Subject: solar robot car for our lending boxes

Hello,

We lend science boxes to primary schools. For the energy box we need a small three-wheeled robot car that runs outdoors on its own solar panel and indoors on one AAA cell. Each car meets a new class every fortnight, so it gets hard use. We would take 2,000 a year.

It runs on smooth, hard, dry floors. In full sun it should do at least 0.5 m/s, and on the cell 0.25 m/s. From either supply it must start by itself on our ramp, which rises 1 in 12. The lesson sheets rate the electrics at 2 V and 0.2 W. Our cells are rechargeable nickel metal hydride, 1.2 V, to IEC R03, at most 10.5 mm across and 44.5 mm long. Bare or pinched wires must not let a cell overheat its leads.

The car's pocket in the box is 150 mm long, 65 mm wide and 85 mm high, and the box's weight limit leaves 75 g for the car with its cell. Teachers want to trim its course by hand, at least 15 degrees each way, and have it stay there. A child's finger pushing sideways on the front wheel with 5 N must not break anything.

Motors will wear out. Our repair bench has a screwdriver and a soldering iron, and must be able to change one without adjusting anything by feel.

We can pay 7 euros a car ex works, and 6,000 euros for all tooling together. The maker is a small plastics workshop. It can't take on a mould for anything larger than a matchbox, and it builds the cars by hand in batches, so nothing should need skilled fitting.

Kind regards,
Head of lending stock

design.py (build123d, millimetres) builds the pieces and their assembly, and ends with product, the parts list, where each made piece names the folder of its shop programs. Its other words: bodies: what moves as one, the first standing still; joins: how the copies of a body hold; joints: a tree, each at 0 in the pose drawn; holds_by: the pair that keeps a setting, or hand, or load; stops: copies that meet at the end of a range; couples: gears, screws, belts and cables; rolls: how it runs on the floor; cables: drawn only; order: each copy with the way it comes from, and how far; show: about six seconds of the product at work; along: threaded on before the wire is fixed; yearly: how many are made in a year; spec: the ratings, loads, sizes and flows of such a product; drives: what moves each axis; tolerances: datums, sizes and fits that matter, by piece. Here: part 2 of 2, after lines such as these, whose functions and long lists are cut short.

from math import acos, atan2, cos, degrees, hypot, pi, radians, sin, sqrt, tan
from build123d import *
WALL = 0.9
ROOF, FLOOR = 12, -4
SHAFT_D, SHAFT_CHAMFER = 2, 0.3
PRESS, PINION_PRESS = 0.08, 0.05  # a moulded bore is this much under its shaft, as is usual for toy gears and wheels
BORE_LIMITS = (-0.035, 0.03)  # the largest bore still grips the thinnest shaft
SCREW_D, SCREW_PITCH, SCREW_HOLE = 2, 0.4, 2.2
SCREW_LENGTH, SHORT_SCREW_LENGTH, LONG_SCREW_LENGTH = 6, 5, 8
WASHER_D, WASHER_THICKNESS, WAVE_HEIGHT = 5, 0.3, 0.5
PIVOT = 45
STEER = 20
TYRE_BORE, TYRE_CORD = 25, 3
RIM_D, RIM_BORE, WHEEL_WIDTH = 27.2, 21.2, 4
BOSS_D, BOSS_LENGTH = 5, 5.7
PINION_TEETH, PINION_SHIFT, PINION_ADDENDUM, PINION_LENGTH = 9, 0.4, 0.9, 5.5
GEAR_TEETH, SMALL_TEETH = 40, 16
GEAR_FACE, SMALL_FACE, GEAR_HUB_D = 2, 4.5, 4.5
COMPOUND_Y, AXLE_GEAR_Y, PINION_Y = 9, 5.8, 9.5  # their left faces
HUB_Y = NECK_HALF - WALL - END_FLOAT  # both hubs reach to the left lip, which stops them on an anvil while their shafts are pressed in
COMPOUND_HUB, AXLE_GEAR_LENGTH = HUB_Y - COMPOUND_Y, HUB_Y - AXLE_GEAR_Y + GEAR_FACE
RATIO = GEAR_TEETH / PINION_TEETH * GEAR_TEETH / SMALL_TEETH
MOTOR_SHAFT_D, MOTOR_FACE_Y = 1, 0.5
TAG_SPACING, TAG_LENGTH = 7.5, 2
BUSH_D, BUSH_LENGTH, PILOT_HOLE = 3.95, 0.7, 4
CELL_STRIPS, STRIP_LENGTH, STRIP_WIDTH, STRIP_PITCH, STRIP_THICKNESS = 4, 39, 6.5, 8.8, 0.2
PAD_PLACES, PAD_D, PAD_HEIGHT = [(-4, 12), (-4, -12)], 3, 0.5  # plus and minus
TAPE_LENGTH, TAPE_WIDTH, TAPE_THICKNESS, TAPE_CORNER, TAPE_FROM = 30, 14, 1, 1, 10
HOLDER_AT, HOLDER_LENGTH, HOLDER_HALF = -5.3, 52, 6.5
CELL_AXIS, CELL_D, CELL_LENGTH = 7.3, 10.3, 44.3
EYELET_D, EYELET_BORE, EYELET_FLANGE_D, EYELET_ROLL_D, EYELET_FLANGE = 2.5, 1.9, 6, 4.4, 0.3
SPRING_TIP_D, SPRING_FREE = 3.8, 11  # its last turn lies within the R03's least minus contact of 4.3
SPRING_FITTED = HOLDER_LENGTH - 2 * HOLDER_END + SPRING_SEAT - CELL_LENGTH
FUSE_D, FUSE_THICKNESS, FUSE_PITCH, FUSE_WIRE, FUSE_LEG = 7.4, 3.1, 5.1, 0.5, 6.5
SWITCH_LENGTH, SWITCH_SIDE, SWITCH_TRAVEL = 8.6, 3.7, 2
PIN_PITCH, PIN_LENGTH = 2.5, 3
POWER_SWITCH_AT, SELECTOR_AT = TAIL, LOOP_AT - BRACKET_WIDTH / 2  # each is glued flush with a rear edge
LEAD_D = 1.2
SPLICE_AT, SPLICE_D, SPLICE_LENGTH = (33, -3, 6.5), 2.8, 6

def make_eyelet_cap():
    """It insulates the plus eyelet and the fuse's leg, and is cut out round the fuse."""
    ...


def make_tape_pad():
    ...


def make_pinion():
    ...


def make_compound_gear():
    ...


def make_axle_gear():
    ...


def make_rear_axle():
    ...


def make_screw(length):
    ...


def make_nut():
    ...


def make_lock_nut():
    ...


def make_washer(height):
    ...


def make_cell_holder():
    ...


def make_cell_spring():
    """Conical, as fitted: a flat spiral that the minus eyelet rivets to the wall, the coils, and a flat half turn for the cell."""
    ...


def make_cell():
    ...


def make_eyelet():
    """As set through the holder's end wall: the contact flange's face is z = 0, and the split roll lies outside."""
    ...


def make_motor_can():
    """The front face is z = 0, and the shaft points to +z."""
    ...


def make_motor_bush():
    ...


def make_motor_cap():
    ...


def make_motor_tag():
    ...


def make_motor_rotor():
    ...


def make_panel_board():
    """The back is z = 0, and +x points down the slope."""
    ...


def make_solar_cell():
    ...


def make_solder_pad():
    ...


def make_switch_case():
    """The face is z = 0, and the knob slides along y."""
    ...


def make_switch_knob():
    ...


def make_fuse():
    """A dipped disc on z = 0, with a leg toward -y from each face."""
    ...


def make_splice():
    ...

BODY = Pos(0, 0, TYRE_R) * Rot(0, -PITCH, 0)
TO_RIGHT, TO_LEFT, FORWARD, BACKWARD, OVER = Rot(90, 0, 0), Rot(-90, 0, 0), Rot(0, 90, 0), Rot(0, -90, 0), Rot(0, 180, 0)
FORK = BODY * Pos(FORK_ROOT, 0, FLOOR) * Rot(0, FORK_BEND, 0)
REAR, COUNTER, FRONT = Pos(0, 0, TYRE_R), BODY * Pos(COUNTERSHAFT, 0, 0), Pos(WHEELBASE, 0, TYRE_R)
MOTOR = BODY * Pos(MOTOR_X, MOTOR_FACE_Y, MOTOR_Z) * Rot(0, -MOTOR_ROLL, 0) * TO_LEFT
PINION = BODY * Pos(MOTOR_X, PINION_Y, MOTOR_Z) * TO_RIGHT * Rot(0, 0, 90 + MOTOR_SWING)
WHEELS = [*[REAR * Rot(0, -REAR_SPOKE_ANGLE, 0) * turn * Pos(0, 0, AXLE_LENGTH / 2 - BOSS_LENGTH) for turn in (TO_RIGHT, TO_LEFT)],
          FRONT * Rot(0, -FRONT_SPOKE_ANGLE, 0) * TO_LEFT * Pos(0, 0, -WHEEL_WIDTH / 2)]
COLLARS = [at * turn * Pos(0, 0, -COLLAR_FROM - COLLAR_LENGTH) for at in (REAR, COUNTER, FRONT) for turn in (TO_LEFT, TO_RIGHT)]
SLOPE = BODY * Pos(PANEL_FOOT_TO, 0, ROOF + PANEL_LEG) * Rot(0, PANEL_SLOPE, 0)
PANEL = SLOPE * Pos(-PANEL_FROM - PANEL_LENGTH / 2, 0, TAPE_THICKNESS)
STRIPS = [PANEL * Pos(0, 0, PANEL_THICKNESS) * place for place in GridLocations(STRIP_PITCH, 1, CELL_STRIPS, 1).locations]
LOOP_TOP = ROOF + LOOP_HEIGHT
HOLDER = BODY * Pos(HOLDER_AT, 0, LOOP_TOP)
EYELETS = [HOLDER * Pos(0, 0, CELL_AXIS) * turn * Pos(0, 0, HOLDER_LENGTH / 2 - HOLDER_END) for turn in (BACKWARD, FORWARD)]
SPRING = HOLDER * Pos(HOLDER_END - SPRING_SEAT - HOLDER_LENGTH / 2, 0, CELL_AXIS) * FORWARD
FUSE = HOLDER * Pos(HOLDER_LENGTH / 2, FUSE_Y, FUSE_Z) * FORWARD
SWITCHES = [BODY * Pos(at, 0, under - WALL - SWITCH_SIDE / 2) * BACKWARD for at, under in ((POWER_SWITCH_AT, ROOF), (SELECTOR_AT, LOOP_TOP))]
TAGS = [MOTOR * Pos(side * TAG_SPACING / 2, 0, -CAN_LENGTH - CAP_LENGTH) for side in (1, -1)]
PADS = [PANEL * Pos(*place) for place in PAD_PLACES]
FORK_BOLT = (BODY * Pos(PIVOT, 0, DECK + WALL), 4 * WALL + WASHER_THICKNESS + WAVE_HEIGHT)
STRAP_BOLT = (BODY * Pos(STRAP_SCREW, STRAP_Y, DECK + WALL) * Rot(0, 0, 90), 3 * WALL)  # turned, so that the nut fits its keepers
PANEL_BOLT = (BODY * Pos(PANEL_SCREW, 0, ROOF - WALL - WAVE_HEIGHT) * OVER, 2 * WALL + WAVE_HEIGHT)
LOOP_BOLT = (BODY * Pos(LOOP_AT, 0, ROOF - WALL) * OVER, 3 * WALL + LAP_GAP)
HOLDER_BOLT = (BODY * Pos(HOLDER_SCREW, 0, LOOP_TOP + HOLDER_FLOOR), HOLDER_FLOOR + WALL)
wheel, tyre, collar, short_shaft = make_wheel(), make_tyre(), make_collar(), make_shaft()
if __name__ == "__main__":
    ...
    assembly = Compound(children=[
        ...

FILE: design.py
        REAR * TO_LEFT * make_rear_axle(),  # Rear axle-1
        *[at * TO_LEFT * short_shaft for at in (COUNTER, FRONT)],  # Shaft
        *[place * wheel for place in WHEELS],  # Wheel
        *[place * Pos(0, 0, WHEEL_WIDTH / 2) * tyre for place in WHEELS],  # Tyre
        *[place * collar for place in COLLARS],  # Collar
        BODY * Pos(0, AXLE_GEAR_Y - GEAR_FACE, 0) * TO_LEFT * Rot(0, 0, 180 / GEAR_TEETH) * make_axle_gear(),  # Axle gear-1
        COUNTER * Pos(0, HUB_Y, 0) * TO_RIGHT * make_compound_gear(),  # Compound gear-1
        PINION * make_pinion(),  # Pinion-1
        MOTOR * make_motor_can(),  # Motor can-1
        MOTOR * make_motor_bush(),  # Motor bush-1
        MOTOR * make_motor_cap(),  # Motor cap-1
        MOTOR * make_motor_rotor(),  # Motor rotor-1
        *[place * make_motor_tag() for place in TAGS],  # Motor tag
        SLOPE * Pos(-TAPE_FROM - TAPE_LENGTH / 2, 0, 0) * make_tape_pad(),  # Tape pad-1
        PANEL * make_panel_board(),  # Solar panel-1
        *[place * make_solar_cell() for place in STRIPS],  # Solar cell
        *[place * make_solder_pad() for place in PADS],  # Solder pad
        HOLDER * make_cell_holder(),  # Cell holder-1
        *[place * make_eyelet() for place in EYELETS],  # Eyelet
        SPRING * make_cell_spring(),  # Cell spring-1
        SPRING * Pos(0, 0, SPRING_FITTED) * make_cell(),  # Cell-1
        FUSE * make_fuse(),  # Fuse-1
        HOLDER * Pos(HOLDER_LENGTH / 2, 0, CELL_AXIS) * FORWARD * make_eyelet_cap(),  # Eyelet cap-1
        *[place * make_switch_case() for place in SWITCHES],  # Switch
        *[place * Pos(0, SWITCH_TRAVEL / 2, 0) * make_switch_knob() for place in SWITCHES],  # Switch knob
        BODY * Pos(*SPLICE_AT) * FORWARD * make_splice(),  # Splice-1
        *[seat * make_screw(SCREW_LENGTH) for seat, grip in (PANEL_BOLT, STRAP_BOLT, LOOP_BOLT)],  # Screw
        FORK_BOLT[0] * make_screw(LONG_SCREW_LENGTH),  # Long screw-1
        HOLDER_BOLT[0] * make_screw(SHORT_SCREW_LENGTH),  # Short screw-1
        FORK_BOLT[0] * Pos(0, 0, WAVE_HEIGHT - FORK_BOLT[1]) * make_washer(WASHER_THICKNESS),  # Washer-1
        FORK_BOLT[0] * Pos(0, 0, -FORK_BOLT[1]) * make_washer(WAVE_HEIGHT),  # Spring washer-1
        PANEL_BOLT[0] * Pos(0, 0, -WAVE_HEIGHT) * make_washer(WAVE_HEIGHT),  # Lock washer-1
        PANEL_BOLT[0] * Pos(0, 0, -PANEL_BOLT[1]) * OVER * make_nut(),  # Nut-1
        *[seat * Pos(0, 0, -grip) * OVER * make_lock_nut() for seat, grip in (FORK_BOLT, STRAP_BOLT, LOOP_BOLT, HOLDER_BOLT)],  # Lock nut
    ])


def point(place, *at):
    return list((place * Pos(*at)).position)


def way(place, *along):
    return list(((place * Pos(*along)).position - place.position).normalized())


def lead(colour, *stations):
    """A lead through (along, left, up, and the way it runs there) on the body."""
    return {"d": LEAD_D, "finish": colour + " plastic", "through": [["chassis", point(BODY, *s[:3]), way(BODY, *s[3:])] for s in stations]}


def made(folder, material, finish, **words):
    return {"folder": folder, "material": material, "finish": finish, **words}


def bought(name, material, finish, grams, **words):
    return {"bought": name, "material": material, "finish": finish, "grams": grams, **words}


def wafer_screw(length):
    thread = {"male": True, "d": SCREW_D, "pitch": SCREW_PITCH, "from": [0, 0, 0], "to": [0, 0, -length]}
    return {"bought": f"wafer-head screw M2x{length}, cross recess", "material": "steel", "finish": "nickel", "threads": [thread]}


IVORY, NATURAL = "#eceadb plastic", "#e4e6e4 plastic"
MOTOR_NAME = "DC motor N20, 2 V, 0.15 A stalled, 5000 rpm, precious-metal brushes, knurled shaft 1 x 9"
RUNNING_TORQUE, STALL_TORQUE, MOTOR_RPM = 0.00015, 0.0005, 5000  # N m at the motor, and its speed unloaded, on 2 V
STARTING_TORQUE = 0.0003  # on the 100 mA that the panel gives
GEARING = 0.8 * RATIO  # the two spur stages pass 80%
STEERING_PUSH = 0.15  # N m against a stop: a finger's 5 N at the front wheel; between the stops, the spring washer's friction holds 0.025
PANEL_NAME = "solar panel 2 V 100 mA, 58 x 44"
HOLDER_NAME = f"cell holder 1 x AAA, with brass eyelets and a conical spring, free {SPRING_FREE}, 4 N fitted"
SWITCH_NAME = "slide switch SS12D00, changeover, 0.5 A"

UP, DOWN, AHEAD, ASTERN, LEFT, RIGHT = way(BODY, 0, 0, 1), way(BODY, 0, 0, -1), way(BODY, 1, 0, 0), way(BODY, -1, 0, 0), [0, 1, 0], [0, -1, 0]
PIN_END = SWITCH_SIDE + PIN_LENGTH
POWER_PINS = (POWER_SWITCH_AT + PIN_END, ROOF - WALL - SWITCH_SIDE / 2)
SELECTOR_PINS = (SELECTOR_AT + PIN_END, LOOP_TOP - WALL - SWITCH_SIDE / 2)
EYELET_OUT, EYELET_LOW = (HOLDER_LENGTH + LEAD_D) / 2, LOOP_TOP + CELL_AXIS - EYELET_D / 2
PLUS_PAD, MINUS_PAD = [point(BODY.inverse() * pad, 0, 0, -PAD_HEIGHT) for pad in PADS]
FUSE_OUT = point(BODY.inverse() * FUSE, FUSE_PITCH / 2, -FUSE_LEG, FUSE_THICKNESS - FUSE_WIRE)
FRONT_TAG, REAR_TAG = [point(BODY.inverse() * tag, 0, -0.8, -TAG_LENGTH * 0.7) for tag in TAGS]
SPLICE_RIGHT, SPLICE_LEFT, SPLICE_OUT = [Vector(SPLICE_AT) + (end * SPLICE_LENGTH / 2, side * LEAD_D / 2, 0) for end, side in ((-1, -1), (-1, 1), (1, 0))]

product = {
    "name": "PVCBOT 33A solar and battery three-wheeler",
    "yearly": 2000,
    "pieces": {
        "Channel": made("channel", "PVC", IVORY),
        "Lid": made("lid", "PVC", IVORY, flexible=True),  # its lips and ribs spring
        "Rear lid": made("rear_lid", "PVC", IVORY, flexible=True),
        "Fork": made("fork", "PVC", IVORY),
        "Tongue doubler": made("tongue_doubler", "PVC", IVORY),
        "Lid doubler": made("lid_doubler", "PVC", IVORY),
        "Panel bracket": made("panel_bracket", "PVC", IVORY),  # pressed down, its arm lands on the cell holder long before it yields
        "Battery bracket": made("battery_bracket", "PVC", IVORY),
        "Motor stop": made("motor_stop", "PVC", IVORY),
        "Motor strap": made("motor_strap", "PVC", IVORY),
        "Nut keeper": made("nut_keeper", "PVC", IVORY),
        "Eyelet cap": made("eyelet_cap", "PVC", IVORY),
        "Rear axle": made("rear_axle", "stainless steel 304", "stainless steel"),
        "Shaft": made("shaft", "stainless steel 304", "stainless steel"),
        "Wheel": made("wheel", "acetal (POM)", NATURAL),
        "Axle gear": made("axle_gear", "acetal (POM)", NATURAL),
        "Compound gear": made("compound_gear", "acetal (POM)", NATURAL),
        "Pinion": made("pinion", "acetal (POM)", NATURAL),
        "Tape pad": made("tape_pad", "foam", "white foam"),
        "Collar": bought(f"push-on shaft collar for {SHAFT_D} mm shafts", "HDPE", "#ff9614 plastic", 0.06),
        "Tyre": bought(f"O-ring {TYRE_BORE} x {TYRE_CORD}, 70 Shore A", "rubber NBR", "black rubber", 0.8),
        "Motor can": bought(MOTOR_NAME, "steel", "zinc steel", 3.2),
        "Motor bush": bought(MOTOR_NAME, "brass", "brass", 0.07),
        "Motor cap": bought(MOTOR_NAME, "PA6", "black plastic", 0.5),
        "Motor rotor": bought(MOTOR_NAME, "steel", "steel", 2),
        "Motor tag": bought(MOTOR_NAME, "brass", "tin", 0.006),
        "Solar panel": bought(PANEL_NAME, "FR4", "#101014 plastic", 7.5),
        "Solar cell": bought(PANEL_NAME, "silicon", "#173478 plastic", 0.12),
        "Solder pad": bought(PANEL_NAME, "copper", "tin", 0.03),
        "Cell holder": bought(HOLDER_NAME, "PP", "black plastic", 1.8),
        "Cell spring": bought(HOLDER_NAME, "spring steel", "nickel", 0.15),
        "Eyelet": bought(HOLDER_NAME, "brass", "brass", 0.11),
        "Cell": {"bought": "CELL AAA", "finish": "#f0501e paint", "grams": 12.5},  # nickel metal hydride, 1.2 V
        "Switch": bought(SWITCH_NAME, "steel", "nickel", 0.3),
        "Switch knob": bought(SWITCH_NAME, "PA6", "black plastic", 0.02),
        "Splice": bought("heat-shrink solder splice 2.8 x 6", "copper", "black plastic", 0.1),
        "Fuse": bought("resettable fuse (PTC), radial, holds 0.4 A, trips at 0.8 A", "copper", "#d8b030 plastic", 0.3),
        "Screw": wafer_screw(SCREW_LENGTH),
        "Short screw": wafer_screw(SHORT_SCREW_LENGTH),
        "Long screw": wafer_screw(LONG_SCREW_LENGTH),
        "Washer": {"bought": "ISO7089 M2", "finish": "nickel"},
        "Spring washer": bought("light wave spring washer 2.2 x 5, free 0.8, 25 N at 0.5", "stainless spring steel 301", "stainless steel", 0.02),  # the fork's friction
        "Lock washer": {"bought": "DIN137 M2", "finish": "nickel"},  # keeps the panel bracket's plain nut tight
        "Lock nut": {"bought": "ISO10511 M2", "finish": "nickel"},
        "Nut": {"bought": "ISO4032 M2", "finish": "nickel"},
    },
    "tolerances": {piece: {"features": [{"at": [(d - press) / 2, 0, length / 2], "size": list(BORE_LIMITS)}]} for piece, d, press, length in (
        ("Pinion", MOTOR_SHAFT_D, PINION_PRESS, PINION_LENGTH), ("Compound gear", SHAFT_D, PRESS, COMPOUND_HUB + GEAR_FACE + SMALL_FACE),
        ("Axle gear", SHAFT_D, PRESS, AXLE_GEAR_LENGTH), ("Wheel", SHAFT_D, PRESS, BOSS_LENGTH))},
    "bodies": {
        "chassis": ["Channel-1"],
        "rear axle": ["Rear axle-1", "Axle gear-1", "Wheel-1", "Wheel-2", "Tyre-1", "Tyre-2", "Collar-1", "Collar-2"],
        "countershaft": ["Shaft-1", "Compound gear-1", "Collar-3", "Collar-4"],
        "rotor": ["Motor rotor-1", "Pinion-1"],
        "fork": ["Fork-1", "Tongue doubler-1"],
        "front wheel": ["Shaft-2", "Wheel-3", "Tyre-3", "Collar-5", "Collar-6"],
        "power knob": ["Switch knob-1"],
        "source knob": ["Switch knob-2"],
    },
    "joins": [
        ["Lid-1", "Channel-1", "snap"],  # the motor stop's keys fix its place along the channel, so it comes off and goes back without changing the mesh
        ["Rear lid-1", "Channel-1", "snap"],
        ["Rear lid-1", "Channel-1", "glue"],  # PVC cement under both lips; the gears come out through its window
        ["Motor can-1", "Motor stop-1", "glue"],  # epoxy on the flange and along the leg, clear of the bush
        ["Motor can-1", "Motor strap-1", "glue"],  # and on 70 mm2 of the cradle
        ["Tongue doubler-1", "Fork-1", "glue"],  # PVC cement, as for the next three
        ["Lid doubler-1", "Lid-1", "glue"],
        ["Nut keeper-1", "Motor strap-1", "glue"],
        ["Nut keeper-2", "Nut keeper-1", "glue"],
        ["Eyelet cap-1", "Eyelet-2", "glue"],  # epoxy on the brass and in the groove, clear of the eyelet's bore
        ["Switch-1", "Channel-1", "glue"],
        ["Switch-2", "Battery bracket-1", "glue"],
        ["Tape pad-1", "Panel bracket-1", "glue"],  # the tape's own adhesive, on both faces
        ["Solar panel-1", "Tape pad-1", "glue"],
        *[[f"Solar cell-{k + 1}", "Solar panel-1", "glue"] for k in range(CELL_STRIPS)],
        ["Fuse-1", "Eyelet-2", "solder"],
        ["Cell-1", "Cell holder-1", "snap"],
        ["Pinion-1", "Motor rotor-1", "press"],
        *[[copy, "Rear axle-1", "press"] for copy in ("Axle gear-1", "Wheel-1", "Wheel-2", "Collar-1", "Collar-2")],
        *[[copy, "Shaft-1", "press"] for copy in ("Compound gear-1", "Collar-3", "Collar-4")],
        *[[copy, "Shaft-2", "press"] for copy in ("Wheel-3", "Collar-5", "Collar-6")],
        *[[f"Tyre-{k}", f"Wheel-{k}", "snap"] for k in (1, 2, 3)],  # no catch: each is stretched over the rim, and its tension holds it
    ],
    "joints": [
        {"name": "rear axle", "type": "hinge", "on": "chassis", "moves": "rear axle", "at": point(REAR, 0, 0, 0), "axis": LEFT},
        {"name": "countershaft", "type": "hinge", "on": "chassis", "moves": "countershaft", "at": point(COUNTER, 0, 0, 0), "axis": LEFT},
        {"name": "motor", "type": "hinge", "on": "chassis", "moves": "rotor", "at": point(MOTOR, 0, 0, 0), "axis": LEFT},
        {"name": "steering", "type": "hinge", "on": "chassis", "moves": "fork", "at": point(BODY, PIVOT, 0, FLOOR), "axis": UP,
         "range": [-STEER, STEER], "holds_by": ["Fork-1", "Lid-1"]},  # it trims the course; with both rear wheels on one axle, the car turns only in a wide circle
        {"name": "front wheel", "type": "hinge", "on": "fork", "moves": "front wheel", "at": point(FRONT, 0, 0, 0), "axis": LEFT},
        {"name": "power", "type": "slide", "on": "chassis", "moves": "power knob", "at": point(SWITCHES[0], 0, 0, 0), "axis": RIGHT,
         "range": [0, SWITCH_TRAVEL], "holds_by": ["Switch knob-1", "Switch-1"]},  # each switch has its own detent
        {"name": "source", "type": "slide", "on": "chassis", "moves": "source knob", "at": point(SWITCHES[1], 0, 0, 0), "axis": RIGHT,
         "range": [0, SWITCH_TRAVEL], "holds_by": ["Switch knob-2", "Switch-2"]},
    ],
    "stops": [
        *[{"joint": "steering", "at": at, "between": ["Fork-1", "Lid-1"]} for at in (-STEER, STEER)],
        *[{"joint": joint, "at": at, "between": [f"Switch knob-{k}", f"Switch-{k}"]} for k, joint in ((1, "power"), (2, "source")) for at in (0, SWITCH_TRAVEL)],
    ],
    "couples": [
        {"follows": "countershaft", "drive": "rear axle", "ratio": -GEAR_TEETH / SMALL_TEETH, "between": ["Compound gear-1", "Axle gear-1"]},
        {"follows": "motor", "drive": "countershaft", "ratio": -GEAR_TEETH / PINION_TEETH, "between": ["Pinion-1", "Compound gear-1"]},
    ],
    "drives": [{"joint": "rear axle", "by": ["Motor can-1", "Motor rotor-1"], "rated": RUNNING_TORQUE * GEARING, "peak": STARTING_TORQUE * GEARING, "speed": MOTOR_RPM * 6 / RATIO}],
    "rolls": {"along": [1, 0, 0], "wheels": [["rear axle", "Tyre-1"], ["rear axle", "Tyre-2"], ["front wheel", "Tyre-3"]], "driven_by": "rear axle"},
    # Rails: the panel, 2 V and 100 mA in full sun; the NiMH cell, 1.2 V, through the fuse on its plus eyelet, 85 mA into the stalled motor.
    # The two plus leads end on the outer pins of the source switch (Switch-2), so the rails never meet and the cell isn't charged.
    # Its middle pin feeds the power switch (Switch-1), which is the stop, and that feeds the motor's front tag.
    # The two minus leads meet in the splice, and one lead goes on to the motor's rear tag.
    # Leads are 28 AWG, good for 0.8 A, and soldered at both ends. There is no plug, driver, brake, encoder or sensor.
    # Each switch gets its leads before it is glued in, and the splice is shrunk outside the channel, so no heat comes near the PVC.
    "cables": [
        lead("black", (HOLDER_AT - EYELET_OUT, 0, EYELET_LOW, 0, 0, -1), (HOLDER_AT - EYELET_OUT, 0, 23.4, 0, 0, -1), (-28.6, -1.4, 19.4, 1, -0.4, -0.35),
             (-15, -6, 16.5, 1, -0.15, -0.05), (3, -7, 16.3, 1, 0, 0), (18, -2.4, 16.2, 1, 0.35, -0.1), (22.8, -1.1, 11.6, 0, 0, -1),
             (27.6, -3.3, 6.5, 1, -0.25, 0), (*SPLICE_RIGHT, 1, 0, 0)),  # cell minus
        lead("black", (*MINUS_PAD, -0.6, 0, -0.8), (27.5, -5, 32, 0.1, 0.9, -1), (27, 0, 23, -0.3, 0.1, -1), (24.3, 0, 15, -0.1, 0, -1), (24.3, 0, 11.6, 0, 0, -1),
             (*SPLICE_LEFT, 1, -0.3, -0.1)),  # panel minus
        lead("black", (*SPLICE_OUT, 1, 0, 0), (40, -4, 3, 0, -0.2, -1), (36, -4.8, -0.6, -1, -0.1, 0), (28, -5.4, -1.3, -1, -0.2, -0.3),
             (22, -10, -4.2, -0.8, -0.9, -0.25), (16.6, -15.6, -7, -0.6, -0.3, -1), (*REAR_TAG, -0.2, 0, -1)),  # motor minus
        lead("#c8142d", (*FUSE_OUT, 0.2, -1, 0), (28, -5.5, 23.5, 1, 0, -0.3), (33, -3.5, 18.5, 0, 0, -1), (28.5, -5, 14.5, -1, -0.2, 0),
             (17, -5, 19.5, -1, 0.15, 0.1), (5, -3.5, 19.5, -1, 0.1, 0), (SELECTOR_PINS[0], -PIN_PITCH, SELECTOR_PINS[1], -1, 0.1, 0.2)),  # cell plus, from the fuse
        lead("#c8142d", (*PLUS_PAD, -0.6, 0, -0.8), (28, 10, 32, 0.1, -0.3, -1), (35.5, 5.5, 24, 1, -0.3, -0.6), (40, 5.5, 18, 0, 0, -1), (36, 6, 14, -1, 0, 0),
             (18, 4.5, 18, -1, -0.1, 0.2), (5, 3.4, 19.5, -1, -0.1, 0), (SELECTOR_PINS[0], PIN_PITCH, SELECTOR_PINS[1], -1, -0.1, 0.2)),  # panel plus
        lead("#c8142d", (SELECTOR_PINS[0], 0, SELECTOR_PINS[1], 1, 0, -0.5), (1.5, 0, 18.6, 1, 0, 0), (16, 0.8, 18.5, 1, 0, -0.15), (22.6, 1.1, 12, 0, 0, -1),
             (18.3, 0.6, 7.5, -1, 0, 0), (POWER_PINS[0], 0, POWER_PINS[1], -1, 0, 0)),  # source switch to power switch
        lead("#c8142d", (POWER_PINS[0], -PIN_PITCH, POWER_PINS[1], 1, 0, 0), (22, -5, 9.6, 1, 0, 0), (35, -1, 9, 1, 0.7, 0), (47, 6, 9.6, 1, 0.2, -0.1),
             (51.7, 5.8, 4.8, 0, -0.4, -1), (50, 0, 0.2, -0.3, -1, -0.25), (44, -6.6, -0.5, -1, -0.2, -0.1), (30, -7, -1, -1, -0.1, -0.2),
             (24.6, -10.6, -4.2, -0.55, -1, -0.4), (22.6, -15.6, -7.6, -0.2, -0.3, -1), (*FRONT_TAG, 0.1, 0.1, -1)),  # motor plus, with its slack in the nose
    ],
    "order": [
        {"put": ["Channel-1"]},
        {"group": "holder", "steps": [
            {"put": ["Cell holder-1", "Eyelet-1", "Eyelet-2", "Cell spring-1"]},
            {"put": ["Fuse-1"], "from": AHEAD, "travel": 5},
            {"put": ["Eyelet cap-1"], "from": AHEAD, "travel": 5},
            {"put": ["Battery bracket-1"], "from": DOWN, "travel": 15},
            {"put": ["Lock nut-4"], "from": AHEAD, "travel": 8},
            {"put": ["Short screw-1"], "from": UP, "travel": 20},
            {"put": ["Switch-2", "Switch knob-2"], "from": ASTERN, "travel": 25}]},
        {"put": ["@holder"], "from": UP, "travel": 20},
        {"put": ["Lock nut-3"], "from": AHEAD, "travel": 15},
        {"put": ["Screw-3"], "from": DOWN, "travel": 25},
        {"put": ["Switch-1", "Switch knob-1"], "from": DOWN, "travel": 25},
        {"put": ["Panel bracket-1"], "from": AHEAD, "travel": 40},
        {"put": ["Lock washer-1"], "from": DOWN, "travel": 25},
        {"put": ["Screw-1"], "from": DOWN, "travel": 25},
        {"put": ["Nut-1"], "path": [[6 * v for v in UP], [0, -20, 0]]},
        {"put": ["Splice-1"], "from": DOWN, "travel": 20},
        {"put": ["Axle gear-1"], "from": DOWN, "travel": 25},  # each shaft is pressed down to the floor of the anvil, and each collar by a hollow punch that bottoms on the shaft's end
        {"put": ["Rear axle-1"], "from": RIGHT, "travel": 45},
        {"put": ["Collar-1"], "from": RIGHT, "travel": 18},
        {"put": ["Collar-2"], "from": LEFT, "travel": 18},
        {"put": ["Compound gear-1"], "path": [[4 * v for v in AHEAD], [25 * v for v in DOWN]]},
        {"put": ["Shaft-1"], "from": RIGHT, "travel": 35},
        {"put": ["Collar-3"], "from": RIGHT, "travel": 8},
        {"put": ["Collar-4"], "from": LEFT, "travel": 8},
        {"group": "front wheel", "steps": [{"put": ["Wheel-3"]}, {"put": ["Tyre-3"], "from": RIGHT, "travel": 8}]},
        {"group": "fork", "steps": [{"put": ["Fork-1"]}, {"put": ["Tongue doubler-1"], "from": way(FORK, 0, 0, -1), "travel": 15}]},
        {"group": "strap", "steps": [
            {"put": ["Motor strap-1"]},
            {"put": ["Nut keeper-1"], "from": DOWN, "travel": 6},
            {"put": ["Nut keeper-2"], "from": DOWN, "travel": 6}]},
        {"group": "motor", "steps": [
            {"put": ["Motor can-1", "Motor bush-1", "Motor cap-1", "Motor rotor-1", "Motor tag-1", "Motor tag-2"]},
            {"put": ["Pinion-1"], "from": LEFT, "travel": 10}]},
        {"group": "front end", "steps": [
            {"put": ["Lid-1"]},
            {"put": ["Lid doubler-1"], "from": UP, "travel": 15},
            {"put": ["@fork"], "from": DOWN, "travel": 15},
            {"put": ["Long screw-1"], "from": UP, "travel": 15},
            {"put": ["Washer-1"], "from": DOWN, "travel": 6},
            {"put": ["Spring washer-1"], "from": DOWN, "travel": 6},
            {"put": ["Lock nut-1"], "from": DOWN, "travel": 6},
            {"put": ["@front wheel"], "from": [1, 0, 0], "travel": 30},  # on a forked anvil that goes in at the fork's open end
            {"put": ["Shaft-2"], "from": RIGHT, "travel": 35},
            {"put": ["Collar-5"], "from": RIGHT, "travel": 8},
            {"put": ["Collar-6"], "from": LEFT, "travel": 8},
            {"put": ["Motor stop-1"], "from": ASTERN, "travel": 15},
            {"put": ["@motor"], "path": [[0, -2 * BUSH_LENGTH, 0], [0, 0, -15]]},
            {"put": ["@strap"], "from": RIGHT, "travel": 25},
            {"put": ["Screw-2"], "from": UP, "travel": 15},
            {"put": ["Lock nut-2"], "from": DOWN, "travel": 6}]},
        {"put": ["Rear lid-1"], "from": DOWN, "travel": 20},
        {"put": ["@front end"], "from": DOWN, "travel": 25},
        {"put": ["Wheel-1"], "from": RIGHT, "travel": 10},  # between flat platens, until both are flush with the axle's ends
        {"put": ["Wheel-2"], "from": LEFT, "travel": 10},
        {"put": ["Tyre-1"], "from": RIGHT, "travel": 10},
        {"put": ["Tyre-2"], "from": LEFT, "travel": 10},
        {"put": ["Tape pad-1"], "from": way(PANEL, 0, 0, 1), "travel": 10},
        {"put": ["Solar panel-1", "Solder pad-1", "Solder pad-2", *[f"Solar cell-{k + 1}" for k in range(CELL_STRIPS)]],
         "from": way(PANEL, 0, 0, 1), "travel": 15},
        {"put": ["Cell-1"], "path": [[10 * v for v in UP], [0, -30, 0]]},
    ],
    "show": [
        {"move": {"power": SWITCH_TRAVEL}, "seconds": 0.4},
        {"move": {"rear axle": 360}, "seconds": 1.7, "steady": True},
        {"move": {"source": SWITCH_TRAVEL}, "seconds": 0.3},
        {"move": {"rear axle": 720}, "seconds": 1.7, "steady": True},
        {"move": {"power": 0}, "seconds": 0.3},
        {"move": {"steering": STEER}, "seconds": 0.5},
        {"move": {"steering": -STEER}, "seconds": 0.8},
        {"move": {"steering": 0}, "seconds": 0.4},
    ],
    "spec": {
        "grams": 65,
        "volts": 2, "watts": 0.2,
        "loads": [{"joint": "rear axle", "newton_metres": STALL_TORQUE * GEARING},
                  {"joint": "steering", "newton_metres": STEERING_PUSH}],
    },
}
